Our city brigades need a hose-fed firefighting drone: a multirotor, tethered by its fire hose, that sprays upper floors.
Ladder trucks can't enter many of our courtyards, and crews are being sent in too close.

1. Volume is 120 a year. Works cost is at most EUR 35,000 each. Tooling for the whole aircraft is at most EUR 25,000.
2. Take-off mass is at most 120 kg, as our flight permit says. It lifts 50 kg of hose and water, and the hose may pull with 600 N.
3. It hovers for ten minutes at full mass. The fire engine can spare 3 kW of electric power. The crew makes it ready for the next flight without tools, and nobody lifts more than 15 kg alone.
4. It takes our DN40 hose with G1 1/2 couplings. The pump gives up to 20 bar. With 8 bar at the coupling we need 150 L/min. The aircraft must turn without twisting the hose.
5. It mixes in about 1 % of foam concentrate on command, for at least one minute.
6. The nozzle is at least 350 mm ahead of the rotors.
7. It carries our certified window breaker, aimed along the jet: a tube 68 mm across, 968 mm long, 2.1 kg, fired by 12 V. Its two clamping seats are 66 mm across, 25.3 mm wide and 195 mm apart. The crew must be able to make it safe.
8. With rotors turning it is at most 2.5 m wide. In the vehicle it stands complete in a locker 2.5 m long, 1.0 m wide and 1.1 m high.
9. If one power source fails, the pilot can still steer it to the ground.
10. The pilot sees ahead and straight down, has lamps and an obstacle warning, and can speak to people.
11. It works in rain, spray and soot, and survives 3 g landings with the hose lying on the ground.

**Design reasoning**

## 120 kg in a 2.5 m courtyard

Hover takes 120 × 9.81 = 1,177 N. Four discs of 864 mm carry 294 N each. The ideal power is 294^1.5 / √(2 × 1.225 × 0.586) = 4.2 kW a disc, or 17 kW in all. With blade, wake, motor and controller losses I plan for 26.4 kW. That figure settles the power source.

| Question | Chosen | Alternative | Why it loses |
|---|---|---|---|
| Power | batteries on board | cable beside the hose | the engine spares 3 kW of the 26.4 kW |
| Rotors | eight, in coaxial pairs on four arms | eight side by side in a ring | with 864 mm discs the ring's radius is 432 / sin 22.5° = 1,129 mm, so at least 2.95 m wide; 730 mm discs would fit 2.5 m and need less power, but eight arms with eight folds and locks add cost and work for the crew |
| Folding | arms hang down | arms swing level | two 588 mm arms overlap between hinges 729 mm apart, and swung fore and aft they make it 2.55 m long; to fit, all must swing forward, the front ones by 45 degrees and the rear ones by 135, which takes two kinds of joint |
| Cover | vacuum-formed halves | injection moulding | two large steel moulds would cost more than all the tooling money |

The chosen layout is 2 × (681.6 + 432) = 2,227 mm wide.

## Turning the rotors

Each rotor needs about 7 N m at 3,900 rpm in hover, and 13 N m at 5,100 rpm for seconds. A direct-drive outrunner rated at 11 N m, with 20 N m peak, covers both without a gearbox. Two 6002 bearings carry each shaft. The lower propellers are 780 mm across and 1.35 times as coarse, because they work in the upper ones' wake and both torques must cancel.

Two 18-cell packs of 67 V and 40 Ah hold 5.36 kWh. Each feeds its own power board, and each board drives one motor on every arm. One pack alone therefore still gives four driven corners and yaw control.

## An arm that folds but has no play

Full thrust is about 216 kgf, or 530 N an arm. Where the tongue's spigot ends in the 38 × 2.5 mm tube, the stress is 530 × 410 / 2,323 mm³ = 94 MPa.

At the fold the moment is 530 × 0.518 = 275 N m. The hinge pins alone would resist it on a lever of about 20 mm. That makes 14 kN on two bushes rated at 5 kN each. So the pins only guide. A lock sleeve screws onto an M45 × 1.5 thread like a union nut and draws the tongue's nose onto the fork's floor. It lets go after about twelve turns, slides back to two stop pins and stays there by an O-ring's friction. A sprung button catches the arm at 0 and 90 degrees, so a loosened arm can't drop. The pin leans 15 degrees to take the hanging arm past the leg. Propeller blades fold too.

Each root sits between two 3 mm plates and passes its bending into them through 8 mm spring pins.

## Hose pull and recoil under the centre

The hose hangs under the centre, so a plumb pull doesn't tip the aircraft. Two cross members lie 195 mm apart to suit the window breaker's seats. The rear one carries the hose. At its pockets the stress is 300 N × 284 mm / 791 mm³ = 108 MPa.

The swivel's spindle turns on an acetal washer. Hose and pressure load it with 600 + 1,230 N on 247 mm², which is 7.4 MPa.

A 10 mm nozzle at 20 bar pushes back with at most 2 × 2 MPa × 78.5 mm² = 314 N. The aircraft leans about 15 degrees to hold that.

The water way is 20 mm from lead hose to elbow, and 21 mm in the lance. At 266 L/min one velocity head is 1.0 bar in 20 mm and would be 2.4 bar in 16 mm. The elbow has a swept bend, which loses less pressure than a drilled corner. Water from outside the bend squeezes a bought bladder tank, and two 2.2 mm jets return the concentrate where the pressure is lower.

## Batteries, legs and the pilot's equipment

The packs slide into a sheet box from the rear, onto floating sockets. A gate hooks over four studs and closes with a thumb screw. Each pack weighs 12 kg.

Two skid loops of 22 × 3 mm tube stand on splayed legs. I take 77 kg at 3 g, so 570 N a leg. At the brace's weld that gives 570 × 157 / 753 = 119 MPa. The loops are aged after welding to win back strength there.

The nose holds a fixed camera and two lamps. A bought gimbal tilts from 30 degrees up to straight down, with 0.2 N m for pan and 0.15 N m for tilt. The window breaker's tube lies 48 mm below it, though, and blocks the plumb view. Radar and loudspeaker sit behind a plastic cover. A key switch breaks both wires of the window breaker and shorts it.

## Materials and processes at 120 a year

| Pieces | Material | Process | What it asks of the shape |
|---|---|---|---|
| Frame plates, webs | 6061-T6 | laser | flat, with tabs and slots |
| Root forks, tongues, sleeves | 7075-T6 | turning, milling | round bodies with milled flats |
| Motor blocks, saddles, elbow | 6061-T6 | milling | pockets with cutter radii |
| Skid loops | 6061 | bent in T4, welded, aged | one bend radius, 88 mm |
| Battery box | 5052-H32 sheet | laser, bending, welding | straight bends |
| Shells, lid | ASA | vacuum forming | draft, even depth |
| Root collars | ASA | injection moulding | one small mould for 480 a year |
| Front cover, duct, nose | PA12 | powder printing | no tool, so pillars and slots are free |
| Swivel spindle | stainless 316 | turning | wet thread and running surface |

Motors, controllers, propellers, packs, gimbal, tank and lead hose are bought. Screws are stainless.

## Leads, assembly and service

Two power pairs and a data lead run inside each arm and pass the fold between its pins. The power pairs are plugged into the boards while the frame is open, and all part at the controllers in service. A closed duct brings the battery leads down to the front cover.

Forks, boards and webs go on the lower plate, then the upper plate closes the frame and the spring pins are driven last. Lower shell, legs, water path and battery box follow, then upper shell and lid, and finally arms, packs, propellers and lead hose. Six screws open the hatch over the avionics.

## Check against the brief

The model that follows doesn't have the changes named below yet. All of them hold up its release.

| Need | Verdict |
|---|---|
| Cost, tooling | not costed, which must be done before release; formed shells, printed covers and bought drives serve it |
| 50 kg lift at 120 kg | missed: the budget of 67 kg would leave 53 kg, but the pieces add up to an estimated 77 kg and leave 43 kg; where these 7 kg and the weight of stiffer arm tubes, stronger skid loops and a tie switch can come off, other than the packs, has to be worked out. If that costs too much, would 43 kg of hose and water, less what those three add, do for the buyer? |
| 600 N hose pull | to be tested; about 108 MPa in the cross member |
| Ten minutes | to be tested: 5.36 / 26.4 h = 12.2 min to flat packs, so little reserve; if it falls short, the packs must grow, within 15 kg each |
| No tools, 15 kg | met for the packs: thumb screw, 12 kg; lifting all 77 kg takes six people; refilling the tank and reloading the window breaker without tools are still to be shown |
| 150 L/min at 8 bar | to be tested; estimated 168 L/min. At 20 bar the lance's wall sees 2 × 21 / (2 × 2) = 10.5 MPa, and bought hose and tank are rated at 25 bar; seals and surges are to be tested |
| Free turning, G1 1/2 | thread met; the swivel has no stop, but its drag under pressure is to be tested |
| Foam | share to be tested; 3 L at 1 % lasts 1.1 min at 20 bar, 1.8 min at 8 bar |
| Nozzle ahead | met: 432 mm |
| Window breaker | fits and can be made safe; its recoil is to be tested |
| Width, locker | met: 2.23 m; folded about 2.2 × 0.87 × 0.95 m |
| One pack lost | missed: about 108 kgf is left, and that only for seconds, so at 120 kg it sinks; a tie switch between the boards must let the good pack drive all eight rotors once the dead one is cut off, but stay open if that one's board has a short. That takes 26,400 / 67 = 394 A, and 26,400 / (18 × 3.3) = 444 A when the cells are down to 3.3 V. Both are over the pack's rated 300 A and its 350 A slow fuse but under its 600 A peak, so how long pack, plug, switch and fuse last is to be tested with a pack that has already hovered for ten minutes |
| Pilot's equipment | view ahead, lamps and warning met; the loudspeaker is to be tested against the rotors' noise; straight down missed: the window breaker is in the way, so the camera must pan and look past it at a slant; where the gimbal or a second camera can see straight down past tube and cross members, with the aircraft still in balance, has to be worked out |
| Weather, 3 g landing | to be tested, the landing with stronger skid loops |

I accept two of four weak spots. A hard landing will bend the skid loops: 3 g on one skid makes 2 × 119 = 238 MPa at the weld, about the yield of unwelded 6061-T6. That stays open, and the loops need a thicker wall or a lower brace. The lance yields under 240 MPa × 770 mm³ / 1,379 mm = 134 N at its tip, so it is no handle. The arms' twisting frequency is estimated to lie near hover speed, so propellers must be balanced and the flight controller filtered there. This one I don't accept either, as a chipped blade could still shake an arm until it cracks: the arm tubes must be made stiffer, at some cost in mass, until a knock test finds them clear of all hover speeds. Endurance is short, and the engine's 3 kW takes at least 5.36 / 3 = 1.8 h to recharge, which is why each aircraft needs a second set of packs.

design.py (build123d, millimetres) builds the pieces and their assembly, and ends with product, the parts list, where each made piece names the folder of its shop programs. Its other words: bodies: what moves as one, the first standing still; joins: how the copies of a body hold; joints: a tree, each at 0 in the pose drawn; stops: copies that meet at the end of a range; couples: gears, screws, belts and cables; springs: their two ends; cables: drawn only; order: each copy with the way it comes from, and how far; show: about six seconds of the product at work; yearly: how many are made in a year; spec: the ratings, loads, sizes and flows of such a product; drives: what moves each axis; tools: tool points with their payload; balances: it walks, flies, swims or balances. Part 1 of 4:

FILE: design.py
"""Hose-fed firefighting drone: four folding arms, eight rotors, lance, window breaker and foam vessel.

X runs along the lance, Y to the left. Heights among the sizes count from the plane of the arms.
"""
import math
from functools import cache

from build123d import *


# ---- Arms: they lie at 45 degrees; stations (_S) count from where an arm's line crosses the long axis
ARM_Z = 1440  # arm plane above the hose coupling's end
ARM_X, ARM_S = 49, 964
CORNERS = [(1, 1), (-1, 1), (-1, -1), (1, -1)]  # front left, rear left, rear right, front right
TUBE_D, TUBE_WALL = 38, 2.5
LEAD_IN, PRESS, PIN_PRESS = 0.5, 0.02, 0.03  # chamfer of a fit; interference of the 4 mm pins, and of the 8 mm ones
EDGE_BREAK = 0.4  # on cross members, battery gate and tray, where the crew takes hold

# ---- Fold: fork, tongue and lock sleeve, x from the pin
FOLD_S, FOLD_RANGE = 446, 90
FOLD_SKEW = 15  # the pin leans, so that the hanging arm and its folded blades pass the leg
ROOT_D, ROOT_S, ROOT_CONE = 63, (195, 270), 18
ROOT_ROWS = (207, 258)  # in each row two screws, and between them a spring pin that takes the arm's bending into the plate
ROOT_SCREWS = [(s, y) for s in ROOT_ROWS for y in (-13, 13)]
ROOT_DOWEL, ROOT_DOWEL_DEPTH = (8, 14), 9
NECK_D, NECK_RAMP, JOINT_D, WIRE_BORE, TONGUE_BORE = 42, 3, 43, 24, 22
FORK_FLOOR, FORK_END, FORK_GAP, FORK_CHAMFER = -18, 17, 28, 3
FOLD_PIN_D, FOLD_PIN_L, FOLD_PIN_Y = 8, 12, 8.5
BUSH_D, BUSH_L, BUSH_FLANGE, BUSH_T = 10, 5.5, 15, 1
TONGUE_W, TONGUE_SLOT, TONGUE_R = 25.8, 16.8, 20
TONGUE_FLOOR, TONGUE_LAND, TONGUE_BUTT, TONGUE_END = 23, 28, 41, 108
LOCK_M, LOCK_PITCH, LOCK_TRAVEL = 45, 1.5, 60
SLEEVE_MOUTH, SLEEVE_END, SLEEVE_LIP, SLEEVE_THREAD, SLEEVE_D, SLEEVE_PLAY = -36, 36, 16, 20, (51, 49, 47), 0.3
CATCH_X, CATCH_RING = 32.5, 37.5  # an O-ring in the sleeve, whose friction holds it wherever it is left
LATCH_D, LATCH_PLAY, LATCH_R, LATCH_ANGLE = 6, 0.05, 14.5, 135  # a sprung button in the tongue, which catches in the fork open and folded
LATCH_HOLE, LATCH_DISH, LATCH_LAND, LATCH_TIP, LATCH_TRAVEL = 6.1, 12, 2, (1.5, 2.3), 3.8
LATCH_CLIP, CLIP_GROOVE_W = (5, 11, 0.7), 0.9  # groove, outside, thickness
LATCH_SPRING = (0.6, 7.6, 6, 26)  # wire, outside, coils, free length
CORD, GROOVE_W, GROOVE_DEPTH = 2, 2.65, 1.6  # every O-ring has a 2 mm cord
RING_LEAD, RING_LEAD_ANGLE = 2, 18  # lead-in to ISO 3601-2 on the tongue's shank and the tube's end, over which the catch ring slides
RELIEF_W, RELIEF_DEPTH = 3.15, 1.1
DOWEL_D, SPIGOT_PIN_L, SPIGOT_PIN_PROUD, SADDLE_PIN_X, SADDLE_PIN_L = 4, 8, 2, -57, 10
SPIGOT_PIN_X = SLEEVE_END + LOCK_TRAVEL + DOWEL_D / 2  # the pins stand proud of the tube and stop the opened sleeve
GLUE_GAP = 0.25  # on the diameter, in the tube's raw bore

# ---- Motor block: two like halves that clamp the tube, x from the motor axis
POD_L, POD_W, POD_H, POD_R, POD_DECK, POD_WALL = 140, 60, 52, 3, 5, 4
POD_ROOM, POD_BAY_W, POD_CORNER, POD_GAP = 44, 30, 10, 0.4
POD_WINDOW, POD_WINDOW_H = 86, 9
POD_CLAMP, POD_CLAMP_SEAT, POD_CLAMP_TAP = (62, 24), 30, 12
WIRE_D, PHASE_PITCH = 6, 6.2  # 8 mm2, to the controllers and from them
LEAD_X, LEAD_SLOT = 33, (21, 9)  # three phase leads side by side
ESC_SOCKETS, ESC_SOCKET_H = {"power": (-12, 14, 16), "data": (9, 18, 8), "phases": (LEAD_X, 22, 10)}, 8  # x, length, height
ESC_L, ESC_H, ESC_T, ESC_BEVEL, ESC_GAP, ESC_SEAT, ESC_SCREW, ESC_TAP = 114, 48, 25, (38, 10), 20, 7, (51, 14), 9.5
TUBE_L = ARM_S - POD_ROOM - FOLD_S - TONGUE_BUTT

# ---- Motor, z from its foot
MOTOR_D, MOTOR_H, MOTOR_FOOT, MOTOR_HUB = 106, 58, 5, (68, 10)
MOTOR_SCREWS = [(x, y) for x in (-23, 23) for y in (-16, 16)]  # four M6 on a circle of 56
STATOR_D, STATOR_BORE, STATOR_YOKE, STATOR_Z, STATOR_TEETH, COIL_OVER = 92, 55, 60, (13, 51), 24, 2
BEARING_TUBE, STATOR_RIBS, STATOR_RIB_W, STATOR_SEAT = 40, 8, 3, 57  # the stator sits on ribs round the bearing tube
MAGNETS, MAGNET_T, AIR_GAP, BELL_WALL, BELL_TOP, BELL_BAR = 28, 2, 0.5, 2, 4, (20, 11)
BEARING, BEARING_RACE, BEARING_Z = (15, 32, 9), 20.4, (2, 35)  # 6002
PILOT_D = 10

# ---- Propellers: station, leading edge, trailing edge, blade angle, thickness
BLADE = [(52, 14, -14, 0, 7), (64, 19, -28, 7, 7), (84, 23, -43, 13, 7), (120, 26, -53, 15, 6.5), (165, 26, -50, 15, 5.8), (217, 25, -43, 14, 5),
         (275, 22, -35, 12, 4.2), (333, 19, -27, 11, 3.4), (391, 15, -19, 10, 2.6), (432, 11, -11, 9, 1.8)]
LOWER_PROP_R, LOWER_PROP_PITCH = 390, 1.35  # coarser in the upper one's wake, so that their torques cancel at one speed
HUB_W, HUB_T, HUB_CHEEK, HUB_SCREW, BLADE_Z = 31, 14, 3, 14, 6
BLADE_PIVOT, BLADE_FOLD, BLADE_ROOT, BLADE_PLAY, PIVOT_D, PIVOT_HEAD = 36, 90, 28, 0.05, 8, (13, 2)  # each blade folds about its bolt

# ---- Centre frame
PLATE_T, PLATE_GAP = 3.04, 24
PLATE_Z = PLATE_GAP + PLATE_T
PLATE_X, PLATE_Y, PLATE_LOBE, PLATE_R = 240, 188, 24, 6
POST_D, POST_TAP = 12, 16
WEB_L, WEB_X, WEB_Y, WEB_TAB, WEB_TAB_X, WEB_PLAY = 170, 229, 178, 20, 60, 0.25
BOX_POST_X, BOX_POST_Y = 85, 125
BOX_POSTS = [(i * BOX_POST_X, k * BOX_POST_Y) for i in (-1, 1) for k in (-1, 1)]
MID_POSTS = [(x, y) for x in (-52, 52) for y in (-84, 84)]  # they keep the upper plate from buckling at full thrust
RISER_X, RISER_SLOT = 174, (52, 100)
BOARD_X, BOARD_Y, BOARD_CUT, BOARD_T, BOARD_POSTS = 116, 67, 35, 2, [(x, y) for x in (-50, 50) for y in (-52, 52)]
BOARD_STANDOFF, BOARD_SPACER = 12, 20
BOARD_Z = [BOARD_STANDOFF - PLATE_Z + k * (BOARD_T + BOARD_SPACER) for k in (1, 0)]  # for the left pack, for the right one
PLUG, PLUG_S, PLUG_PITCH, PLUG_PIN, PIN_BACK = (32, 21, 10), 68, 11, 4.8, 10
MAIN_PLUG, MAIN_PLUG_X, MAIN_PITCH, MAIN_PIN = (34, 30, 12), 114, 16, 8
AUX_PLUG, AUX_PLUG_Y, AUX_PITCH, AUX_PIN, AUX_BACK = (16, 11, 5), 66, 5, 2, 5
BOARD_HOLE = {3: 3.2, 4: 4.3}
CONVERTER, CONVERTER_Y, UNIT_SCREW = (100, 50, 40), 125, 20
PILOT_BOX, PILOT_EARS, DAMPER, DAMPER_WAIST = (70, 46, 20), [(x, y) for x in (-26, 26) for y in (-31, 31)], 15, 9
RADIO, RADIO_Y = (80, 50, 20), -82
AERIAL_D, AERIAL_H, AERIAL_X = 56, 30, 135
WEB_UNIT = (100, 28, 12)  # compass and link aerials: outside the metal frame, away from the main leads
PAYLOAD_BOARD, PAYLOAD_Y, PAYLOAD_STANDOFF = (90, 56, 1.6), 82, 10
PAYLOAD_PLUG_X, SUPPLY_PLUG_Y, NOSE_PLUG_Y, LOOM_PLUG_Y, SIGNAL_PLUG = 39, 14.5, 4.2, -10, (-15, -23)
ARMING_PLUG, BREAKER_PLUG = (0, -22), (26, -22)
PAYLOAD_HOLES = [(x, y) for x in (-40, 40) for y in (-23, 23)]
FEED_HOLE, GROMMET = (66, 108), (12, 8, 16, 2)  # hole, bore, flange across and thick
FEED_HOLES = [(FEED_HOLE[0], k * FEED_HOLE[1]) for k in (1, -1)]
# Openings for leads and lightness: x, y, length, width, corner
ARM_OPENING = (126, 0, 66, 50, 12)
LOWER_OPENINGS = [(0, 0, 150, 76, 15), (-165, 0, 90, 100, 15)]
UPPER_OPENINGS = [(0, 0, 160, 40, 15), (0, 142, 100, 40, 15), (0, -142, 100, 40, 15), (188, 38, 36, 26, 10), (188, -38, 36, 26, 10)]
WEB_SLOT, WEB_EYE_X, WEB_EYE_D = (64, 24), 66, 22

# ---- Shell: half of the rim from nose to tail, and at each height the share of the way from the rim to the flat top
# A rain cover, drained by its leg openings. It is formed in two halves, and the upper one laps over the lower
HORN = [(312, -28), (335, -23), (346, -11), (346, 11), (335, 23), (312, 28)]  # station, offset; it is cut off at the mouth
NOSE_RIM = [(284, 0), (283, 45), (278, 90), (271, 128), (271, 160), (279, 186)]
SIDE_RIM = [(228, 229), (198, 219), (160, 214), (90, 211)]
TAIL_RIM = [(-278, 184), (-269, 148), (-264, 100), (-262, 50), (-261, 0)]
SHELL_WALL, SHELL_IN, SHELL_DRAFT, MOUTH_S = 2.6, 42, 2, 312
SHELL_Z = SHELL_IN + SHELL_WALL
SHELL_LAP, LAP_PLAY = 10, 0.15
UPPER_HALF, LOWER_HALF = (0, SHELL_LAP), (SHELL_WALL + LAP_PLAY, 0)  # how far the rim is set in, and how far it runs past the arms' plane
SHELL_RISE = [(0, 0), (7.4, 0.005), (14.7, 0.02), (21.7, 0.06), (27.6, 0.14), (32.2, 0.24), (35.5, 0.36), (38, 0.49), (40, 0.61), (41.7, 0.74), (43.2, 0.87), (SHELL_Z, 1)]
SEAL_T, SEAL = 12, (56, 62, 19)  # width, height, corner
SEAL_SQUEEZE, SEAL_BORE = 1.3, LOCK_M - 2  # into the shell's mouth; tight on the collar's seat
COLLAR_L, COLLAR_END, COLLAR_PLAY, COLLAR_FLOOR, COLLAR_RIB, COLLAR_DRAFT, COLLAR_R = 45, (51, 53, 15), 0.15, 2.4, 1.8, 0.55, 0.7
COLLAR_S = MOUTH_S - SEAL_SQUEEZE + SEAL_T
NOSE, NOSE_X, NOSE_WALL, NOSE_SCREW = (100, 36, 12), 290, 2.5, 41
NOSE_BULKHEAD, PANEL_T, LAMP_Y, OPTIC_D, CAMERA_LENS, LAMP_LENS = 16, 2, 29, 20, 14, 18

# ---- Hatch: every outline lies at some radius round one core rectangle
CORE = (103, 41)
BAND_R, HATCH_R, LID_R = 125, 81, 87
BAND_EDGE, BAND_H, BAND_REBATE, BAND_SEAT, LID_PLAY = 2.5, 10, 5, 3, 0.6
GASKET_R, GASKET_W, GASKET_T, GASKET_GROOVE = 111, 5, 3, (6.35, 2)  # closed-cell EPDM sponge outside the screws, squeezed by a third
WASHER = (4.3, 9, 0.8)
BAND_SCREWS = [(-203, 0), (203, 0), *[(x, y) for x in (-75, 75) for y in (-141, 141)]]
LID_SKIRT, LID_H, LID_DRAFT, LID_SLOPE, LID_WALL = 17, 37, 6, 55, 2.5

# ---- Landing gear: each leg leans outward along the diagonal
LEG_AT, LEG_LEAN, LEG_D, LEG_WALL, LEG_R = (128, 157), 24.5, 22, 3, 88
SKID_Z, SKID_SLEEVE_D, SKID_SLEEVE_L, SKID_SLIT = -852, 28, 550, 1
BRACE_Z, BRACE_D, BRACE_WALL, BRACE_SHORT = -507, 20, 4, 6
SOCKET_X, SOCKET_W, SOCKET_EAR, SOCKET_SCREW = (-12, 31), 32, (20, 64, 8), (6, 24)
SOCKET_FLOOR, SOCKET_STEP, SOCKET_PIN, SOCKET_END, SOCKET_BOSS = 9, 22, 29, 37, 30  # along the leg
LEG_RUN = math.tan(math.radians(LEG_LEAN)) / math.sqrt(2)
BRACE_X, BRACE_Y = (v + LEG_RUN * (-PLATE_Z - BRACE_Z) for v in LEG_AT)
SKID_X, SKID_Y = (v + LEG_RUN * (-PLATE_Z - SKID_Z) for v in LEG_AT)

# ---- Battery box and what hangs on it
BOX_X, BOX_W, BOX_Z, TRAY_T, HOOD_T = (-225, 160), 300, (-228, -86), 2.28, 2.28
RIB, RIB_WALL, RIB_L = (25, 10), 2, 286
SPACER_FLATS, SPACER_SPIGOT, SPIGOT_HOLE, SPACER_TAP, BOX_STUD = 16, 11, 11.6, 18, (45, 12)  # the stud's length, and how much of it is in the post
PACK, PAD, PAD_R = (395, 141, 127), (70, 20, 6), 3
PAD_Y, PAD_Z = 55, (-210, -113)
PACK_WALL, PACK_FRONT, CELLS, CELL_L, CONTACT_D, CONTACT_PITCH, CONTACT_TIP, CONTACT_MOUTH = 2.5, 11, 18, 335, 8, 14, 1.5, 12
PACK_GRIP, PACK_LIP, PACK_HOOK = (26, 100, 24), 8, 36  # a pocket that runs up behind a lip, for four fingers
TIE_D, TIE_Z, TIE_TAP, PACK_PLAY = 12, -147, 20, 0.25
PACK_X, PACK_Y = BOX_X[1] - HOOD_T - PAD[2], (TIE_D + PACK[1]) / 2 + PACK_PLAY  # tie rod, tray and hold-down rail guide a pack
HOLD_DOWN_X, HOLD_DOWN_LEAD = (-215, 150), 45
HOLD_DOWN_HOLES, HOLD_DOWN_ACCESS = [(k * BOX_POST_X, 0) for k in (-1, 1)], 12  # the heads of the hanger screws lie inside the rails
GATE_H, GATE_LEG, GATE_PLAY, GATE_SQUEEZE = 68, 50, 0.5, 2
GATE_STUD_X, GATE_STUD_Z, GATE_STUD_L, GATE_DROP = -213, 16, 8, 10
COVER, COVER_Z, COVER_WALL, COVER_R = (48, 230, 126), -155, 2.5, 8
COVER_SCREWS = [(y, z) for y in (-105, 105) for z in (-53, 53)]
COVER_GAP = 2  # its gasket is squeezed to this
DUCT, DUCT_FLANGE, DUCT_SKIRT, DUCT_LAP, DUCT_PLAY = (40, 104), 8, 5, 6, 0.3
SWITCH, SWITCH_Z, SWITCH_NOSE, SWITCH_SCREWS = (26, 56, 70), -157, (44, 24, 16), [(-22, -28), (22, 28)]
TERMINAL, TERMINAL_X, TERMINAL_Z = (16, 6), 17, 10  # plus above, minus below
JUNCTION, JUNCTION_Z = (16, 44, 34), -194
RADAR, RADAR_Y, SPEAKER_D, SPEAKER_Y, SENSOR_Z = (15, 64, 54), -52, 50, 50, -178
STOP_D, STOP_BACK, STOP_X, STOP_Z, KEY_Z = 16, 23, 195.5, -148, -180  # stop button and arming key
VESSEL_D, VESSEL_X, VESSEL_PAD, VALVE_D, VALVE_X = 126, (-242, 56), (24, 30, 3), 44, 102
VESSEL_SEAM_X, VESSEL_SEAM, FILLER_X, FILLER_D, FILLER_RISE = -24, (4, 1), 21, 28, 14  # the head's weld bead, wide and high; the filler cap, degrees above level
PAD_SQUEEZE, STRAP_R = 0.5, VESSEL_D / 2 - 0.2
VESSEL_Z = BOX_Z[0] - VESSEL_PAD[2] + PAD_SQUEEZE - VESSEL_D / 2
STRAP_X, STRAP_W, STRAP_T, STRAP_FOOT, STRAP_STUD = (-165, -50), 25, 0.8, 80, 71
STRAP_EDGE = 0.3  # the band is sold with round edges
GIMBAL_X, GIMBAL_DROP, BALL_D, BALL_W, YOKE_T = 165, 70, 84, 68, 12
GIMBAL_STUDS = [(x, y) for x in (-46, -28) for y in (-38, 38)]

# ---- Payload rack
RAIL_X, RAIL_L, RAIL_W, RAIL_T, RAIL_Z = (0, 195), 724, 52, 16, -460
RAIL_POCKET, RAIL_WEB, RAIL_FLANGE, RAIL_SINK = (54, 276), 3, 7, 6
RAIL_END_SCREWS = [(x, 338) for x in (-15, 15)]
RAIL_MID_SCREWS = [(x, y) for x in (-15, 15) for y in (-17, 17)]
RAIL_UNDER = RAIL_Z - RAIL_T
SEAT_L, SEAT_Y, SEAT_SIDE, SEAT_FOOT, SEAT_SCREW = 42, (-24, 34), 17, 11, 10
LAUNCHER_X, LAUNCHER_D, LAUNCHER_BORE, LAUNCHER_Z, LAUNCHER_PLUG_X = (-318, 650), 68, 62, -422, 150
LAUNCHER_SEAT_D = LAUNCHER_D - 2  # where the saddles grip and locate it
SADDLE_T, SADDLE_W, SADDLE_SCREW, SADDLE_BAND, SADDLE_EAR, CLAMP_GAP = 25, 102, 44.5, 4, 9, 0.5
LANCE_Z, LANCE_TIP, LANCE_D, LANCE_WALL = -510, 1595, 25, 2
LANCE_CLAMP, LANCE_CAP_H = (42, 46), 18
NOZZLE_L, NOZZLE_TIP_D, NOZZLE_BORE, WELD_SPIGOT = 70, 20, 10, 10
NOZZLE_MOUTH, NOZZLE_THROAT = 19, 30  # a cone leads from the mouth's diameter to the bore at this station
WELD_SOCKET, WELD_PLAY = 7, 0.3  # the tube sits in the tail, which keeps its full bore

# ---- Water path
BLOCK_W, ELBOW_FRONT, ELBOW_BOTTOM, WATER_BORE, BEND_R = 46, 45, -542, 20, 16
PORT_M, PORT_PITCH, PORT_SEAL_D, PORT_SEAL_L, PORT_L, TAIL_COLLAR = 27, 1.5, 30, 13.5, 24, (35, 10, 32)
RISER_D, RISER_SOCKET, RISER_PLUG_D = 28, 14, 35
SWIVEL_Z, SWIVEL_FLOOR, THRUST_T, SPINDLE_HEAD, SPINDLE_THREAD = (-672, -622), -648, 2, (34, 9.7), 18
SPINDLE_FLATS, SEAL_PLAY = (24, 8), 0.06  # across, wide
CHEEK_T, CHEEK_BACK, CHEEK_BAR, CHEEK_SCREW_X, CHEEK_SCREW_Z, CHEEK_TAP = 4.76, -62, 12, 16.5, (-532, -662), 9
FOAM_PORT, FOAM_TAP, FOAM_STUD, FITTING_L = 10, 8.5, 7, 20
FOAM_X, FOAM_JET, FOAM_FEED_L = 33, 2.2, 27  # two jets behind the bend meter 1 % of concentrate at any flow
HOSE_SEAL, HOSE_SEAL_SQUEEZE = (26, 2), 0.4  # flat seal between the spindle's end and the hose nut
HOSE_D, HOSE_BORE, HOSE_NUT, COUPLING_D, COUPLING_L = 26, WATER_BORE, (39, 38), 47.8, 22  # G1 1/2 for the DN40 fire hose

# ---- Standard parts: pitch, clearance hole, socket head across, key, button head across and high
PITCH = {3: 0.5, 4: 0.7, 5: 0.8, 6: 1, 10: 1, 16: 1, PORT_M: PORT_PITCH}
CLEAR = {3: 3.4, 4: 4.5, 5: 5.5, 6: 6.6}
HEAD = {3: (5.5, 2.5), 4: (7, 3), 5: (8.5, 4), 6: (10, 5)}
BUTTON = {3: (5.7, 1.65, 2), 4: (7.6, 2.2, 2.5), 5: (9.5, 2.75, 3), 6: (10.5, 3.3, 4)}
NUT = {4: (7, 3.2, 5), 5: (8, 4.7, 6.2)}
STANDOFF_D, CLINCH_HOLE, CBORE, RUN_OUT = {3: 4.2, 4: 7.1}, 5.4, 9.5, 3

UP, DOWN = (Align.CENTER, Align.CENTER, Align.MIN), (Align.CENTER, Align.CENTER, Align.MAX)
CUT = Mode.SUBTRACT


# ---------------------------------------------------------------- features
def facing(origin, normal):
    return Plane(origin=origin, z_dir=normal)


def holes(spots, out, d, depth, point=False):
    """Holes from spots on a face that looks toward out; point: they end in a drill's cone."""
    for spot in spots:
        with Locations(facing(spot, out)):
            Cylinder(d / 2, depth, align=DOWN, mode=CUT)
        if point:
            with Locations(facing(Vector(spot) - Vector(out) * depth, Vector(out) * -1)):
                Cone(d / 2, 0, 0.3 * d, align=UP, mode=CUT)


def seat(spot, out, d, depth):
    """A fitting bore with its lead-in."""
    holes([spot], out, d, depth)
    with Locations(facing(spot, out)):
        Cone(d / 2, d / 2 + LEAD_IN, LEAD_IN, align=DOWN, mode=CUT)


def tapped(spots, out, m, depth):
    """Blind threads, drilled three pitches deeper."""
    holes(spots, out, m, depth)
    holes(spots, out, m - PITCH[m], depth + RUN_OUT * PITCH[m], point=True)


def level(points, z):
    return [(x, y, z) for x, y in points]


def outline(points, plane=Plane.XY):
    return plane * Face(Wire.make_polygon([(u, v, 0) for u, v in points]))


def turned(profile, axis="Z"):
    """A closed profile of (station, diameter), revolved."""
    if axis == "X":
        revolve(outline([(s, d / 2) for s, d in profile]), Axis.X)
    else:
        revolve(outline([(d / 2, s) for s, d in profile], Plane.XZ), Axis.Z)


def groove(at, d):
    """An O-ring groove in a rising profile."""
    root = d - 2 * GROOVE_DEPTH
    return [(at - GROOVE_W / 2, d), (at - GROOVE_W / 2, root), (at + GROOVE_W / 2, root), (at + GROOVE_W / 2, d)]


def rounded(w, h, r, plane=Plane.XY):
    with BuildSketch() as sketch:
        RectangleRounded(w, h, r)
    return plane * sketch.sketch.face()


def hatch_outline(r, z=0):
    return rounded(2 * (CORE[0] + r), 2 * (CORE[1] + r), r, Plane.XY.offset(z))


def on_arm(s, offset, corner=(1, 1)):
    """The plan position of a station; offset counts toward the aircraft's side."""
    return corner[0] * (ARM_X + (s - offset) / math.sqrt(2)), corner[1] * (s + offset) / math.sqrt(2)


def heading(corner):
    return math.degrees(math.atan2(corner[1], corner[0]))


ARM_LINES = [Location((c[0] * ARM_X, 0, 0), (0, 0, heading(c))) for c in CORNERS]
LEG_FRAMES = [Location((c[0] * LEG_AT[0], c[1] * LEG_AT[1], 0), (0, 0, heading(c))) for c in CORNERS]
WEB_FRAMES = [Rot(0, 0, 90 * k) * Pos(WEB_Y if k % 2 else WEB_X, 0, 0) for k in range(4)]
ROOT_HOLES = [on_arm(s, y, c) for c in CORNERS for s, y in ROOT_SCREWS]
ROOT_DOWELS = [on_arm(s, 0, c) for c in CORNERS for s in ROOT_ROWS]
LEG_POSTS = [tuple((f * Pos(SOCKET_SCREW[0], k * SOCKET_SCREW[1], 0)).position)[:2] for f in LEG_FRAMES for k in (-1, 1)]
POSTS = LEG_POSTS + BOX_POSTS + MID_POSTS
LEG_WAY = Vector(math.sin(math.radians(LEG_LEAN)), 0, -math.cos(math.radians(LEG_LEAN)))
CONVERTER_SCREWS = [(x, y) for y in (CONVERTER_Y, -CONVERTER_Y) for x in (-UNIT_SCREW, UNIT_SCREW)]
DECK_SCREWS = [(x + k * UNIT_SCREW, y) for x, y in ((0, RADIO_Y), (AERIAL_X, 0), (-AERIAL_X, 0)) for k in (-1, 1)]


# ---------------------------------------------------------------- shell and hatch
@cache
def shell_grid(inset):
    """Points of the outside, ring by ring from the rim to the top, and the way down the drafted rim."""
    half = [*NOSE_RIM, *(on_arm(*p) for p in HORN), *SIDE_RIM, *((-x, y) for x, y in SIDE_RIM[::-1]), *(on_arm(*p, (-1, 1)) for p in HORN[::-1]), *TAIL_RIM]
    points = [Vector(x, y) for x, y in half + [(x, -y) for x, y in half[-2:0:-1]]]
    rim = Edge.make_spline(points, periodic=True)
    marks = [rim.param_at_point(p) for p in points[1:]]
    marks = [t for a, b in zip([0, *marks], [*marks, 1]) for t in (a, (a + b) / 2)]
    rings, falls, draft = [[] for _ in SHELL_RISE], [], math.tan(math.radians(SHELL_DRAFT))
    for t in marks:
        p, inward = rim.position_at(t), Vector(0, 0, 1).cross(rim.tangent_at(t))
        core = Vector(max(-CORE[0], min(CORE[0], p.X)), max(-CORE[1], min(CORE[1], p.Y)))
        top = core + (p - core).normalized() * BAND_R
        falls.append(Vector(0, 0, -1) - inward * draft)
        for ring, (z, share) in zip(rings, SHELL_RISE):
            ring.append(p + (top - p) * share + inward * (1 - share) * (inset + z * draft) + Vector(0, 0, z))
    steps = [(b - a).length for a, b in zip(rings[0], rings[0][1:] + rings[0][:1])]
    return rings, falls, [sum(steps[:k]) for k in range(len(steps) + 1)]


@cache
def shell_body(half, wall=0, below=0):
    """The solid under the shell's outside, or under its inside if a wall is given; it may run on below the rim."""
    (rings, falls, marks), skirt = shell_grid(half[0]), half[1] + below
    loops = [[] for _ in rings]
    for j, ring in enumerate(rings):
        low, high = rings[max(j - 1, 0)], rings[min(j + 1, len(rings) - 1)]
        for k, p in enumerate(ring):
            q = p - (ring[(k + 1) % len(ring)] - ring[k - 1]).cross(high[k] - low[k]).normalized() * wall
            loops[j].append(Vector(q.X, q.Y, 0 if j == 0 else SHELL_Z - wall if j == len(rings) - 1 else q.Z))
    hem, *wires = [Wire([Edge.make_spline(loop, periodic=True, parameters=marks)]) for loop in [[p + fall * skirt for p, fall in zip(loops[0], falls)], *loops]]
    body = Solid.make_loft(wires)
    return body.fuse(Solid.make_loft([hem, wires[0]], ruled=True)) if skirt else body


def half_shell(half):
    """Outside less inside, with the four mouths and the notch for the nose."""
    add(shell_body(half))
    add(shell_body(half, SHELL_WALL, 1), mode=CUT)
    with Locations(*[line * Pos(MOUTH_S + 30, 0, 0) for line in ARM_LINES]):
        Box(60, 76, 4 * SHELL_Z, mode=CUT)
    with Locations((NOSE_X, 0, 0)):
        Box(40, NOSE[0] + 1, NOSE[1] + 1, mode=CUT)


@cache
def make_upper_shell():
    with BuildPart() as shell:
        half_shell(UPPER_HALF)
        extrude(hatch_outline(HATCH_R), 2 * SHELL_Z, mode=CUT)
        holes(level(BAND_SCREWS, SHELL_Z), (0, 0, 1), CLEAR[4], 2 * SHELL_WALL)
    return shell.part


def socket_plan(grow=0):
    """A leg socket seen from below."""
    with BuildSketch() as plan:
        with Locations((sum(SOCKET_X) / 2, 0)):
            Rectangle(SOCKET_X[1] - SOCKET_X[0] + 2 * grow, SOCKET_W + 2 * grow)
        with Locations((SOCKET_SCREW[0], 0)):
            Rectangle(SOCKET_EAR[0] + 2 * grow, SOCKET_EAR[1] + 2 * grow)
        fillet(plan.vertices(), 4)
    return plan.sketch.face()


def riser_slot():
    """The way of the battery leads and the loom."""
    return rounded(*RISER_SLOT, 8, Plane(origin=(RISER_X, 0, 0)))


DUCT_X = BOX_X[1] + COVER_GAP + DUCT[0] / 2


def duct_way():
    return rounded(DUCT[0] - 2 * COVER_WALL, DUCT[1] - 2 * COVER_WALL, 5, Plane(origin=(DUCT_X, 0, 0)))


@cache
def make_lower_shell():
    """Built crown up, as it is formed; it is turned over on the aircraft."""
    with BuildPart() as shell:
        half_shell(LOWER_HALF)
        for frame in LEG_FRAMES:
            extrude(frame * socket_plan(2), 2 * SHELL_Z, mode=CUT)
        extrude(duct_way(), 2 * SHELL_Z, mode=CUT)
        holes(level(BOX_POSTS, SHELL_Z), (0, 0, 1), SPIGOT_HOLE, 2 * SHELL_WALL)
    return shell.part


def lid_body(wall=0, below=0):
    lean, slope = math.radians(LID_DRAFT), math.radians(LID_SLOPE)
    knee = LID_SKIRT - wall * math.sin((lean + slope) / 2) / math.cos((slope - lean) / 2)
    with BuildPart() as lid:
        extrude(hatch_outline(LID_R - wall / math.cos(lean) + below * math.tan(lean), -below), knee + below, taper=LID_DRAFT)
        extrude(lid.faces().sort_by(Axis.Z)[-1], LID_H - wall - knee, taper=LID_SLOPE)
        fillet(lid.edges().filter_by_position(Axis.Z, knee - 0.01, knee + 0.01), 14 - wall)
        fillet(lid.edges().group_by(Axis.Z)[-1], 14 - wall)
    return lid.part


@cache
def make_lid():
    with BuildPart() as lid:
        add(lid_body())
        add(lid_body(LID_WALL, 1), mode=CUT)
    return lid.part


def hatch_ring(w):
    return hatch_outline(GASKET_R + w / 2) - hatch_outline(GASKET_R - w / 2)


@cache
def make_lid_band():
    """The frame that carries the lid; it is screwed down on the shell, with the gasket in its groove."""
    with BuildPart() as band:
        extrude(hatch_outline(BAND_R), BAND_EDGE)
        extrude(hatch_outline(BAND_R, BAND_EDGE), BAND_H - BAND_EDGE, taper=math.degrees(math.atan2(BAND_R - LID_R - 2, BAND_H - BAND_EDGE)))
        extrude(hatch_outline(LID_R + LID_PLAY, BAND_REBATE), BAND_H, mode=CUT)
        extrude(hatch_outline(HATCH_R), BAND_H, mode=CUT)
        extrude(hatch_ring(GASKET_GROOVE[0]), GASKET_GROOVE[1], mode=CUT)
        holes(level(BAND_SCREWS, BAND_H), (0, 0, 1), CLEAR[4], BAND_H)
        holes(level(BAND_SCREWS, BAND_H), (0, 0, 1), CBORE, BAND_H - BAND_SEAT)
    return band.part


@cache
def make_lid_gasket():
    with BuildPart() as gasket:
        extrude(hatch_ring(GASKET_W), GASKET_T)
    return gasket.part


@cache
def make_root_seal():
    """Closes a mouth of the shell round the arm's root."""
    with BuildPart() as seal:
        extrude(rounded(*SEAL), SEAL_T)
        holes([(0, 0, SEAL_T)], (0, 0, 1), SEAL_BORE, SEAL_T)
    return seal.part


def collar_body(wall=0):
    return Solid.make_loft([rounded(w - 2 * wall, h - 2 * wall, r - wall, Plane.XY.offset(z)).outer_wire() for (w, h, r), z in ((SEAL, 0), (COLLAR_END, COLLAR_L))])


@cache
def make_root_collar():
    """A moulded cup; it passes over the lock thread, and four ribs centre it on a seat of that size."""
    floor, r = COLLAR_L - COLLAR_FLOOR, (LOCK_M + COLLAR_PLAY) / 2
    rib_edge = COLLAR_RIB - 2 * floor * math.tan(math.radians(COLLAR_DRAFT))
    with BuildPart() as room:
        add(collar_body(SHELL_WALL))
        with Locations((0, 0, floor)):
            Box(*SEAL[:2], COLLAR_L, align=UP, mode=CUT)
        for angle in (45, -45):
            rib = outline([(-rib_edge / 2, 0), (rib_edge / 2, 0), (COLLAR_RIB / 2, floor), (-COLLAR_RIB / 2, floor)], Plane.XZ.rotated((0, 0, angle)))
            extrude(rib, SEAL[1], both=True, mode=CUT)
        fillet([e for e in room.edges() if e.center().Z > 1 and math.hypot(e.center().X, e.center().Y) > 2 * COLLAR_RIB], COLLAR_R)
        Cone(r + COLLAR_L * math.tan(math.radians(COLLAR_DRAFT)), r, COLLAR_L, align=UP)
    with BuildPart() as collar:
        add(collar_body())
        add(room.part, mode=CUT)
    return collar.part


NOSE_L = NOSE_X - WEB_X - PLATE_T / 2
OPTICS = [(-LAMP_Y, 0), (0, 0), (LAMP_Y, 0)]


@cache
def make_nose_housing():
    """Carries camera, lamps and panel; z runs forward from the front web."""
    w, h, r = NOSE
    with BuildPart() as nose:
        extrude(rounded(w, h, r), NOSE_L)
        extrude(rounded(w - 2 * NOSE_WALL, h - 2 * NOSE_WALL, r - NOSE_WALL), NOSE_L - NOSE_BULKHEAD - NOSE_WALL, mode=CUT)
        extrude(rounded(w - 3 * NOSE_WALL, h - 3 * NOSE_WALL, r - 1.5 * NOSE_WALL, Plane.XY.offset(NOSE_L)), -NOSE_BULKHEAD, mode=CUT)
        extrude(rounded(w - 4, h - 4, r - 2, Plane.XY.offset(NOSE_L)), -PANEL_T, mode=CUT)
        with Locations((-NOSE_SCREW - 2, 0), (NOSE_SCREW + 2, 0)):
            Box(13, 10, 12, align=UP)
        holes([(x, 0, 0) for x in (-NOSE_SCREW, NOSE_SCREW)], (0, 0, -1), 5, 8)
        holes(level(OPTICS, NOSE_L), (0, 0, 1), OPTIC_D + 0.3, NOSE_BULKHEAD + NOSE_WALL)
    return nose.part


@cache
def make_nose_panel():
    """The lenses stand flush in it."""
    with BuildPart() as panel:
        extrude(rounded(NOSE[0] - 4.6, NOSE[1] - 4.6, NOSE[2] - 2.3), PANEL_T)
        holes(level(OPTICS[1:2], PANEL_T), (0, 0, 1), CAMERA_LENS + 0.5, PANEL_T)
        holes(level(OPTICS[::2], PANEL_T), (0, 0, 1), LAMP_LENS + 0.5, PANEL_T)
    return panel.part


@cache
def make_optic(lens_d):
    """A sealed camera or lamp module, flange on z = 0."""
    with BuildPart() as optic:
        turned([(-14, 0), (-14, OPTIC_D), (0, OPTIC_D), (0, OPTIC_D + 4), (3, OPTIC_D + 4), (3, lens_d), (NOSE_BULKHEAD, lens_d), (NOSE_BULKHEAD - 1, lens_d - 3), (NOSE_BULKHEAD - 1, 0)])
    return optic.part


# ---------------------------------------------------------------- centre frame
def plate_blank():
    """Outline, screw holes, web slots and lightening that both plates share."""
    near, far = on_arm(ROOT_S[1], -PLATE_LOBE), on_arm(ROOT_S[1], PLATE_LOBE)
    quarter = [(PLATE_X, near[1] - near[0] + PLATE_X), near, far, (far[0] - far[1] + PLATE_Y, PLATE_Y)]
    with BuildSketch() as plan:
        Polygon(*[(sx * x, sy * y) for sx, sy in CORNERS for x, y in quarter[::sx * sy]], align=None)
        fillet(plan.vertices(), PLATE_R)
        with Locations(*ROOT_HOLES, *POSTS):
            Circle(CLEAR[6] / 2, mode=CUT)
        with Locations(*ROOT_DOWELS):
            Circle(ROOT_DOWEL[0] / 2, mode=CUT)
        with Locations(*[f * Pos(0, y, 0) for f in WEB_FRAMES for y in (-WEB_TAB_X, WEB_TAB_X)]):
            Rectangle(PLATE_T + WEB_PLAY, WEB_TAB + WEB_PLAY, mode=CUT)
        with Locations(*[line * Pos(*ARM_OPENING[:2]) for line in ARM_LINES]):
            RectangleRounded(*ARM_OPENING[2:], mode=CUT)
    return plan.sketch


def openings(rows):
    for x, y, *size in rows:
        extrude(rounded(*size, Plane(origin=(x, y, 0))), PLATE_T, mode=CUT)


@cache
def make_lower_plate():
    with BuildPart() as plate:
        extrude(plate_blank(), PLATE_T)
        openings(LOWER_OPENINGS)
        extrude(riser_slot(), PLATE_T, mode=CUT)
        holes(level(BOARD_POSTS, PLATE_T), (0, 0, 1), STANDOFF_D[4], PLATE_T)
        holes(level(CONVERTER_SCREWS, PLATE_T), (0, 0, 1), CLEAR[4], PLATE_T)
    return plate.part


@cache
def make_upper_plate():
    with BuildPart() as plate:
        extrude(plate_blank(), PLATE_T)
        openings(UPPER_OPENINGS)
        holes(level(FEED_HOLES, PLATE_T), (0, 0, 1), GROMMET[0], PLATE_T)
        holes(level(BAND_SCREWS, PLATE_T), (0, 0, 1), STANDOFF_D[4], PLATE_T)
        holes([(x, y + PAYLOAD_Y, PLATE_T) for x, y in PAYLOAD_HOLES], (0, 0, 1), STANDOFF_D[3], PLATE_T)
        holes(level(PILOT_EARS + DECK_SCREWS, PLATE_T), (0, 0, 1), CLEAR[4], PLATE_T)
    return plate.part


@cache
def make_frame_web():
    with BuildPart() as web:
        with BuildSketch():
            Rectangle(WEB_L, 2 * PLATE_GAP)
            with Locations((-WEB_TAB_X, 0), (WEB_TAB_X, 0)):
                Rectangle(WEB_TAB, 2 * PLATE_Z - 0.5)
            SlotOverall(*WEB_SLOT, mode=CUT)
            with Locations((-WEB_EYE_X, 0), (WEB_EYE_X, 0)):
                Circle(WEB_EYE_D / 2, mode=CUT)
            with Locations((-NOSE_SCREW, 0), (NOSE_SCREW, 0)):
                Circle(CLEAR[4] / 2, mode=CUT)
        extrude(amount=PLATE_T)
    return web.part


@cache
def make_tapped_rod(d, length, depth):
    """Frame posts and the battery tie rod: M6 in both ends."""
    with BuildPart() as rod:
        Cylinder(d / 2, length, align=UP)
        tapped([(0, 0, 0)], (0, 0, -1), 6, depth)
        tapped([(0, 0, length)], (0, 0, 1), 6, depth)
    return rod.part


@cache
def make_tube(d, wall, length):
    with BuildPart() as tube:
        Cylinder(d / 2, length, align=UP)
        Cylinder(d / 2 - wall, length, align=UP, mode=CUT)
    return tube.part


TIE_L = PACK[0] + 2 * PAD[2] - GATE_SQUEEZE
LANCE_X = ELBOW_FRONT + TAIL_COLLAR[1] - WELD_SOCKET
LANCE_L = LANCE_TIP - NOZZLE_L - LANCE_X


def make_frame_post():
    return make_tapped_rod(POST_D, 2 * PLATE_GAP, POST_TAP)


def make_tie_rod():
    return make_tapped_rod(TIE_D, TIE_L, TIE_TAP)


SHELL_SPACER_L, SPACER_L = SHELL_IN - PLATE_Z, -SHELL_IN - BOX_Z[1]


def hexagon(flats):
    with BuildSketch() as section:
        RegularPolygon(flats / 2, 6, major_radius=False)
    return section.sketch


@cache
def make_shell_spacer():
    """A long nut on its stud: it clamps the lower plate to the post."""
    with BuildPart() as spacer:
        extrude(hexagon(SPACER_FLATS), SHELL_SPACER_L)
        holes([(0, 0, SHELL_SPACER_L)], (0, 0, 1), 6, SHELL_SPACER_L)
    return spacer.part


@cache
def make_box_spacer():
    """Screwed on the same stud, it holds the shell up; its spigot passes the shell, so that it clamps metal only."""
    with BuildPart() as spacer:
        extrude(hexagon(SPACER_FLATS), SPACER_L - SHELL_WALL)
        Cylinder(SPACER_SPIGOT / 2, SPACER_L, align=UP)
        holes([(0, 0, SPACER_L)], (0, 0, 1), 6 - PITCH[6], SPACER_L)
        holes([(0, 0, SPACER_L)], (0, 0, 1), 6, SPACER_TAP)
        holes([(0, 0, 0)], (0, 0, -1), 6, SPACER_TAP)
    return spacer.part


def make_lance_tube():
    return make_tube(LANCE_D, LANCE_WALL, LANCE_L)


SOCKETS_ON_BOARD = {  # places; case, pitch of the pins, their holes, how far they lie behind the middle
    "Battery plug": ([Pos(MAIN_PLUG_X, 0, BOARD_T)], (MAIN_PLUG, MAIN_PITCH, MAIN_PIN, PIN_BACK)),
    "Motor plug": ([line * Pos(PLUG_S, 0, BOARD_T) for line in ARM_LINES], (PLUG, PLUG_PITCH, PLUG_PIN, PIN_BACK)),
    "Converter plug": ([Location((0, k * AUX_PLUG_Y, BOARD_T), (0, 0, 90 * k)) for k in (1, -1)], (AUX_PLUG, AUX_PITCH, AUX_PIN, AUX_BACK))}


@cache
def make_plug(name):
    """A board socket with its lead's plug in it."""
    size, pitch, hole, back = SOCKETS_ON_BOARD[name][1]
    with BuildPart() as plug:
        add(make_case(size))
        with Locations((-back, pitch / 2), (-back, -pitch / 2)):
            Cylinder(hole / 2 - 0.15, BOARD_T + 1.5, align=DOWN)
    return plug.part

@cache
def make_power_board():
    with BuildPart() as board:
        with BuildSketch() as plan:
            Rectangle(2 * BOARD_X, 2 * BOARD_Y)
            chamfer(plan.vertices(), BOARD_CUT)
        extrude(amount=BOARD_T)
        holes(level(BOARD_POSTS, BOARD_T), (0, 0, 1), BOARD_HOLE[4], BOARD_T)
        for places, (_, pitch, hole, back) in SOCKETS_ON_BOARD.values():
            holes([(place * Pos(-back, k * pitch / 2, 0)).position for place in places for k in (1, -1)], (0, 0, 1), hole, BOARD_T)
    return board.part


@cache
def make_payload_board():
    with BuildPart() as board:
        Box(*PAYLOAD_BOARD, align=UP)
        holes(level(PAYLOAD_HOLES, PAYLOAD_BOARD[2]), (0, 0, 1), BOARD_HOLE[3], PAYLOAD_BOARD[2])
    return board.part


@cache
def make_case(size, r=1.5, screws=0):
    """The case of a bought unit, standing on z = 0; screws: how far two M4 holes in its bottom lie from the middle."""
    with BuildPart() as case:
        extrude(rounded(size[0], size[1], r), size[2])
        if screws:
            holes([(-screws, 0, 0), (screws, 0, 0)], (0, 0, -1), 4, 9)
    return case.part


@cache
def make_converter():
    with BuildPart() as converter:
        add(make_case(CONVERTER, 3, UNIT_SCREW))
        with Locations((0, 0, CONVERTER[2])), GridLocations(0, 7, 1, 5):
            Box(CONVERTER[0], 4, 8, align=DOWN, mode=CUT)
    return converter.part


@cache
def make_flight_controller():
    with BuildPart() as unit:
        extrude(rounded(*PILOT_BOX[:2], 5), PILOT_BOX[2])
        with BuildSketch(), Locations(*[(x, 0) for x, y in PILOT_EARS if y > 0]):
            SlotCenterToCenter(2 * PILOT_EARS[1][1], 15, rotation=90)
        extrude(amount=3)
        holes(level(PILOT_EARS, 3), (0, 0, 1), CLEAR[4], 3)
    return unit.part


@cache
def make_damper():
    """A waist of gel between two caps: on four of them the flight controller swings at 24 Hz, half the rotors' slowest hover speed."""
    with BuildPart() as damper:
        turned([(-10, 0), (-10, 4), (0, 4), (0, DAMPER), (1, DAMPER), (3, DAMPER_WAIST), (DAMPER - 3, DAMPER_WAIST), (DAMPER - 1, DAMPER), (DAMPER, DAMPER), (DAMPER, 4), (DAMPER - 6, 4), (DAMPER - 6, 0)])
    return damper.part


@cache
def make_aerial():
    with BuildPart() as aerial:
        Cylinder(AERIAL_D / 2, AERIAL_H, align=UP)
        fillet(aerial.edges().sort_by(Axis.Z)[-1], 12)
        holes([(-UNIT_SCREW, 0, 0), (UNIT_SCREW, 0, 0)], (0, 0, -1), 4, 9)
    return aerial.part


# ---------------------------------------------------------------- arm
ROOT_IN, ROOT_OUT = (s - FOLD_S for s in ROOT_S)
COLLAR_SEAT = (MOUTH_S + NECK_RAMP - FOLD_S, math.ceil(COLLAR_S) + COLLAR_L - FOLD_S)
LOCK_THREAD = (SLEEVE_MOUTH - 1, FORK_FLOOR - 1)
ROOT_BLOCK = [(ROOT_IN, ROOT_D - 2), (ROOT_IN + 1, ROOT_D), (ROOT_OUT, ROOT_D)]
ROOT_NECK = [(ROOT_OUT + ROOT_CONE, NECK_D), (COLLAR_SEAT[0] - NECK_RAMP, NECK_D), (COLLAR_SEAT[0], LOCK_M), (COLLAR_SEAT[1], LOCK_M), (COLLAR_SEAT[1] + NECK_RAMP, NECK_D),
             (LOCK_THREAD[0] - NECK_RAMP, NECK_D), (LOCK_THREAD[0], LOCK_M)]
ROOT_EARS = [(LOCK_THREAD[1], LOCK_M), (FORK_FLOOR, JOINT_D), (FORK_END - FORK_CHAMFER, JOINT_D), (FORK_END, JOINT_D - 2 * FORK_CHAMFER)]
ROOT_TAP = 10.5
SPIGOT_D = TUBE_D - 2 * TUBE_WALL - GLUE_GAP
BUTT_D = TUBE_D - 2 * RING_LEAD * math.tan(math.radians(RING_LEAD_ANGLE))
TONGUE_PROFILE = [(FORK_FLOOR, JOINT_D), (TONGUE_LAND, JOINT_D), (TONGUE_LAND, TUBE_D), (TONGUE_BUTT - RING_LEAD, TUBE_D), (TONGUE_BUTT, BUTT_D), (TONGUE_BUTT, SPIGOT_D),
                  (TONGUE_END - 1, SPIGOT_D), (TONGUE_END, SPIGOT_D - 2)]
SLEEVE_OUTSIDE = [(SLEEVE_MOUTH, SLEEVE_D[0] - 1), (SLEEVE_MOUTH + LEAD_IN, SLEEVE_D[0]), (SLEEVE_MOUTH + SLEEVE_LIP, SLEEVE_D[0]), (SLEEVE_MOUTH + SLEEVE_LIP + 2, SLEEVE_D[1]), (SLEEVE_END - 1, SLEEVE_D[2]), (SLEEVE_END, SLEEVE_D[2] - 2)]
SLEEVE_CORE, SLEEVE_BORE, CATCH_GROOVE = LOCK_M - LOCK_PITCH, TUBE_D + SLEEVE_PLAY, (CATCH_X - GROOVE_W / 2, CATCH_X + GROOVE_W / 2, TUBE_D + 2 * GROOVE_DEPTH)
LATCH_FLOOR, LATCH_END = FORK_GAP / 2 + LATCH_LAND, FORK_GAP / 2 + LATCH_TRAVEL - 0.2
LATCH_TAIL, LATCH_SHANK, CLIP_Y = LATCH_TRAVEL - FORK_GAP / 2, LATCH_D - LATCH_PLAY, TONGUE_SLOT / 2 - LATCH_CLIP[2]
LATCH_GROOVE = (TONGUE_SLOT / 2 - CLIP_GROOVE_W, TONGUE_SLOT / 2, LATCH_CLIP[0])
LATCH_SPRING_L = TONGUE_SLOT - LATCH_CLIP[2]


def roll(hand):
    """The fold's lean about the arm: hand is 1 at front left and rear right, -1 at the others."""
    return -hand * FOLD_SKEW


def across(hand):
    return Vector(0, 1, 0).rotate(Axis.X, roll(hand))


def latch_spot(y, fold=0, hand=0):
    """A point on the latch's axis, with the arm folded so far."""
    return Vector(LATCH_R, y, 0).rotate(Axis.Y, fold - LATCH_ANGLE).rotate(Axis.X, roll(hand))


@cache
def make_root_fork(hand):
    """Corner block and fork in one: flats for the plates, a seat for the collar, the sleeve's thread, a bore for the leads."""
    with BuildPart() as root:
        turned([(ROOT_IN, WIRE_BORE), *ROOT_BLOCK, *ROOT_NECK, *ROOT_EARS, (FORK_END, WIRE_BORE)], "X")
        for side in (1, -1):
            with Locations(facing((ROOT_IN, 0, side * PLATE_GAP), (0, 0, side))):
                Box(2 * FOLD_S, 2 * FOLD_S, ROOT_D, align=UP, mode=CUT)
            tapped([(s - FOLD_S, y, side * PLATE_GAP) for s, y in ROOT_SCREWS], (0, 0, side), 6, ROOT_TAP)
            holes([(s - FOLD_S, 0, side * PLATE_GAP) for s in ROOT_ROWS], (0, 0, side), ROOT_DOWEL[0], ROOT_DOWEL_DEPTH)
        with Locations(Location((FORK_FLOOR, 0, 0), (roll(hand), 0, 0))):
            Box(NECK_D, FORK_GAP, 2 * NECK_D, align=(Align.MIN, Align.CENTER, Align.CENTER), mode=CUT)
        holes([across(hand) * NECK_D], across(hand), FOLD_PIN_D - PIN_PRESS, 2 * NECK_D)
        catches = [latch_spot(JOINT_D / 2, fold, hand) for fold in (0, FOLD_RANGE)]
        holes(catches, across(hand), LATCH_DISH, JOINT_D / 2 - LATCH_FLOOR)
        holes(catches, across(hand), LATCH_HOLE, JOINT_D / 2 - TONGUE_W / 2)
    return root.part


def tongue_waste():
    """What is cut from the cheeks, seen along the pin: the flat below them stops the fold at 90 degrees."""
    with BuildSketch(Plane.XZ) as keep:
        with Locations((FORK_FLOOR, FORK_FLOOR)):
            Rectangle(2 * NECK_D, 2 * NECK_D, align=(Align.MIN, Align.MIN))
        fillet(keep.vertices().sort_by_distance((FORK_FLOOR, FORK_FLOOR, 0))[0], TONGUE_R)
    return outline([(FORK_FLOOR - 1, -NECK_D), (TONGUE_FLOOR, -NECK_D), (TONGUE_FLOOR, NECK_D), (FORK_FLOOR - 1, NECK_D)], Plane.XZ) - keep.sketch


@cache
def make_arm_tongue():
    """Its nose stands on the fork's floor. The cable bore ends at the slot, so the cheeks are whole under the bushes."""
    with BuildPart() as tongue:
        turned([(FORK_FLOOR, 0), *TONGUE_PROFILE, (TONGUE_END, 0)], "X")
        holes([(TONGUE_END, 0, 0)], (1, 0, 0), TONGUE_BORE, TONGUE_END - TONGUE_FLOOR)
        extrude(tongue_waste(), NECK_D, both=True, mode=CUT)
        for y, w in ((0, TONGUE_SLOT), (TONGUE_W, TONGUE_W), (-TONGUE_W, TONGUE_W)):
            with Locations((TONGUE_FLOOR, y, 0)):
                Box(2 * NECK_D, w, 2 * NECK_D, align=(Align.MAX, Align.CENTER, Align.CENTER), mode=CUT)
        for k in (1, -1):
            seat((0, k * TONGUE_W / 2, 0), (0, k, 0), BUSH_D, TONGUE_W / 2)
        holes([latch_spot(TONGUE_W / 2)], (0, 1, 0), LATCH_D, TONGUE_W)
        holes([(SPIGOT_PIN_X, NECK_D, 0)], (0, 1, 0), DOWEL_D - PRESS, 2 * NECK_D)
    return tongue.part


@cache
def make_lock_sleeve():
    """A union nut: screwed on the root, its shoulder draws the tongue's nose onto the fork's floor.

    The arm's bending passes by nose and shoulder without play, and not by the pins or the fork's ears.
    """
    near, far, root = CATCH_GROOVE
    with BuildPart() as sleeve:
        turned([(SLEEVE_MOUTH, LOCK_M), *SLEEVE_OUTSIDE, (SLEEVE_END, SLEEVE_BORE), (far, SLEEVE_BORE), (far, root), (near, root), (near, SLEEVE_BORE), (TONGUE_LAND, SLEEVE_BORE),
                (TONGUE_LAND, SLEEVE_CORE), (SLEEVE_MOUTH + SLEEVE_THREAD, SLEEVE_CORE), (SLEEVE_MOUTH + SLEEVE_THREAD, LOCK_M)], "X")
    return sleeve.part


@cache
def make_latch_pin():
    """Pressed in with a thumb, it lets the fork's ear ride over its tip; z is the tongue's y."""
    near, far, root = LATCH_GROOVE
    with BuildPart() as pin:
        turned([(LATCH_TAIL, 0), (LATCH_TAIL, LATCH_SHANK), (near, LATCH_SHANK), (near, root), (far, root), (far, LATCH_SHANK), (LATCH_END - LATCH_TIP[1], LATCH_SHANK), (LATCH_END, LATCH_TIP[0]), (LATCH_END, 0)])
    return pin.part


def make_latch_spring():
    return make_tube(LATCH_SPRING[1], LATCH_SPRING[0], LATCH_SPRING_L)


TUBE_PINS = (SPIGOT_PIN_X - TONGUE_BUTT, TUBE_L + POD_ROOM + SADDLE_PIN_X)


@cache
def make_arm_tube(hand):
    with BuildPart() as tube:
        turned([(0, TUBE_D - 2 * TUBE_WALL), (0, BUTT_D), (RING_LEAD, TUBE_D), (TUBE_L, TUBE_D), (TUBE_L, TUBE_D - 2 * TUBE_WALL)], "X")
        holes([Vector(TUBE_PINS[0], 0, 0) + across(hand) * TUBE_D], across(hand), DOWEL_D, 2 * TUBE_D)
        holes([(TUBE_PINS[1], 0, TUBE_D)], (0, 0, 1), DOWEL_D + 0.2, 2 * TUBE_D)
    return tube.part


def lead_slot(z):
    with BuildSketch(Plane(origin=(LEAD_X, 0, z))) as slot:
        SlotOverall(*LEAD_SLOT)
    return slot.sketch


def pod_room():
    with BuildSketch() as room:
        Rectangle(2 * POD_ROOM, POD_W - 2 * POD_WALL)
        fillet(room.vertices(), POD_CORNER)
        with Locations((POD_L / 2 - POD_WALL, 0)):
            RectangleRounded(POD_L / 2, POD_BAY_W, POD_CORNER, align=(Align.MAX, Align.CENTER))
    return room.sketch.face()


POD_THROUGH = [(k * POD_CLAMP[0], POD_CLAMP[1]) for k in (-1, 1)]
POD_TAPPED = [(x, -y) for x, y in POD_THROUGH]
SADDLE_PIN_Z = TUBE_D / 2 - TUBE_WALL


@cache
def make_motor_mount():
    """Half a motor block. The halves meet at the outer end only, so that the inner screws squeeze the tube."""
    with BuildPart() as half:
        extrude(rounded(POD_L, POD_W, POD_R), POD_H)
        extrude(pod_room(), POD_H - POD_DECK, mode=CUT)
        with Locations((POD_ROOM, 0, 0)):
            Box(POD_L, POD_W, POD_GAP, align=(Align.MAX, Align.CENTER, Align.MIN), mode=CUT)
        Box(POD_WINDOW, POD_W, POD_WINDOW_H, align=UP, mode=CUT)
        holes([(-POD_L / 2, 0, 0)], (-1, 0, 0), TUBE_D, POD_L / 2 - POD_ROOM + 1)
        holes([(SADDLE_PIN_X, 0, 0)], (0, 0, -1), DOWEL_D - PRESS, SADDLE_PIN_Z + SADDLE_PIN_L + 2, point=True)
        holes(level(MOTOR_SCREWS, POD_H), (0, 0, 1), CLEAR[6], POD_DECK)
        extrude(lead_slot(POD_H), -POD_DECK, mode=CUT)
        holes(level(POD_THROUGH, POD_H), (0, 0, 1), CLEAR[5], POD_H)
        holes(level(POD_THROUGH, POD_H), (0, 0, 1), CBORE, POD_H - POD_CLAMP_SEAT)
        tapped(level(POD_TAPPED, 0), (0, 0, -1), 5, POD_CLAMP_TAP)
        for side in (1, -1):
            tapped([(k * ESC_SCREW[0], side * POD_W / 2, ESC_SCREW[1]) for k in (-1, 1)], (0, side, 0), 4, ESC_TAP)
    return half.part


ESC_HOLES = [(i * ESC_SCREW[0], k * ESC_SCREW[1]) for i in (-1, 1) for k in (-1, 1)]


@cache
def make_speed_controller():
    """Potted in an aluminium case; y runs outward from its back, where its leads plug in."""
    with BuildPart() as esc:
        extrude(outline([(-ESC_L / 2, 0), (ESC_L / 2, 0), (ESC_L / 2, ESC_T - ESC_BEVEL[1]), (ESC_L / 2 - ESC_BEVEL[0], ESC_T), (-ESC_L / 2, ESC_T)]), ESC_H / 2, both=True)
        chamfer(esc.edges().filter_by(Axis.Z), 1.5)
        for x, length, height in ESC_SOCKETS.values():
            extrude(rounded(length, height, 2, Plane.XZ.shift_origin((x, 0, 0))), ESC_SOCKET_H)
        holes([(x, ESC_T, z) for x, z in ESC_HOLES], (0, 1, 0), CLEAR[4], ESC_T)
        holes([(x, ESC_T, z) for x, z in ESC_HOLES], (0, 1, 0), 8, ESC_T - ESC_SEAT)
    return esc.part


# ---------------------------------------------------------------- motor and propellers, bought
@cache
def make_motor_base():
    bore, top, step = BEARING[1], BEARING_Z[1] + BEARING[2], BEARING_Z[0] + BEARING[2]
    with BuildPart() as base:
        turned([(0, bore), (0, MOTOR_D), (MOTOR_FOOT, MOTOR_D), (MOTOR_FOOT, MOTOR_HUB[0]), (MOTOR_HUB[1], MOTOR_HUB[0]), (MOTOR_HUB[1], STATOR_SEAT), (STATOR_Z[0], STATOR_SEAT),
                (STATOR_Z[0], STATOR_BORE), (top, STATOR_BORE), (top, bore), (BEARING_Z[1], bore), (BEARING_Z[1], bore - 4), (step, bore - 4), (step, bore)])
        with BuildSketch(Plane.XY.offset(MOTOR_HUB[1])):
            Circle(MOTOR_HUB[0] / 2)
            Circle(BEARING_TUBE / 2, mode=CUT)
            with PolarLocations(STATOR_SEAT / 2, STATOR_RIBS, 180 / STATOR_RIBS):
                Rectangle(STATOR_SEAT / 2, STATOR_RIB_W, mode=CUT)
        extrude(amount=top, mode=CUT)
        holes(level(MOTOR_SCREWS, 0), (0, 0, -1), 6, MOTOR_HUB[1])
        extrude(lead_slot(0), MOTOR_HUB[1], mode=CUT)
        with PolarLocations(42, 8, 22.5):
            Cylinder(6, MOTOR_FOOT, align=UP, mode=CUT)
    return base.part
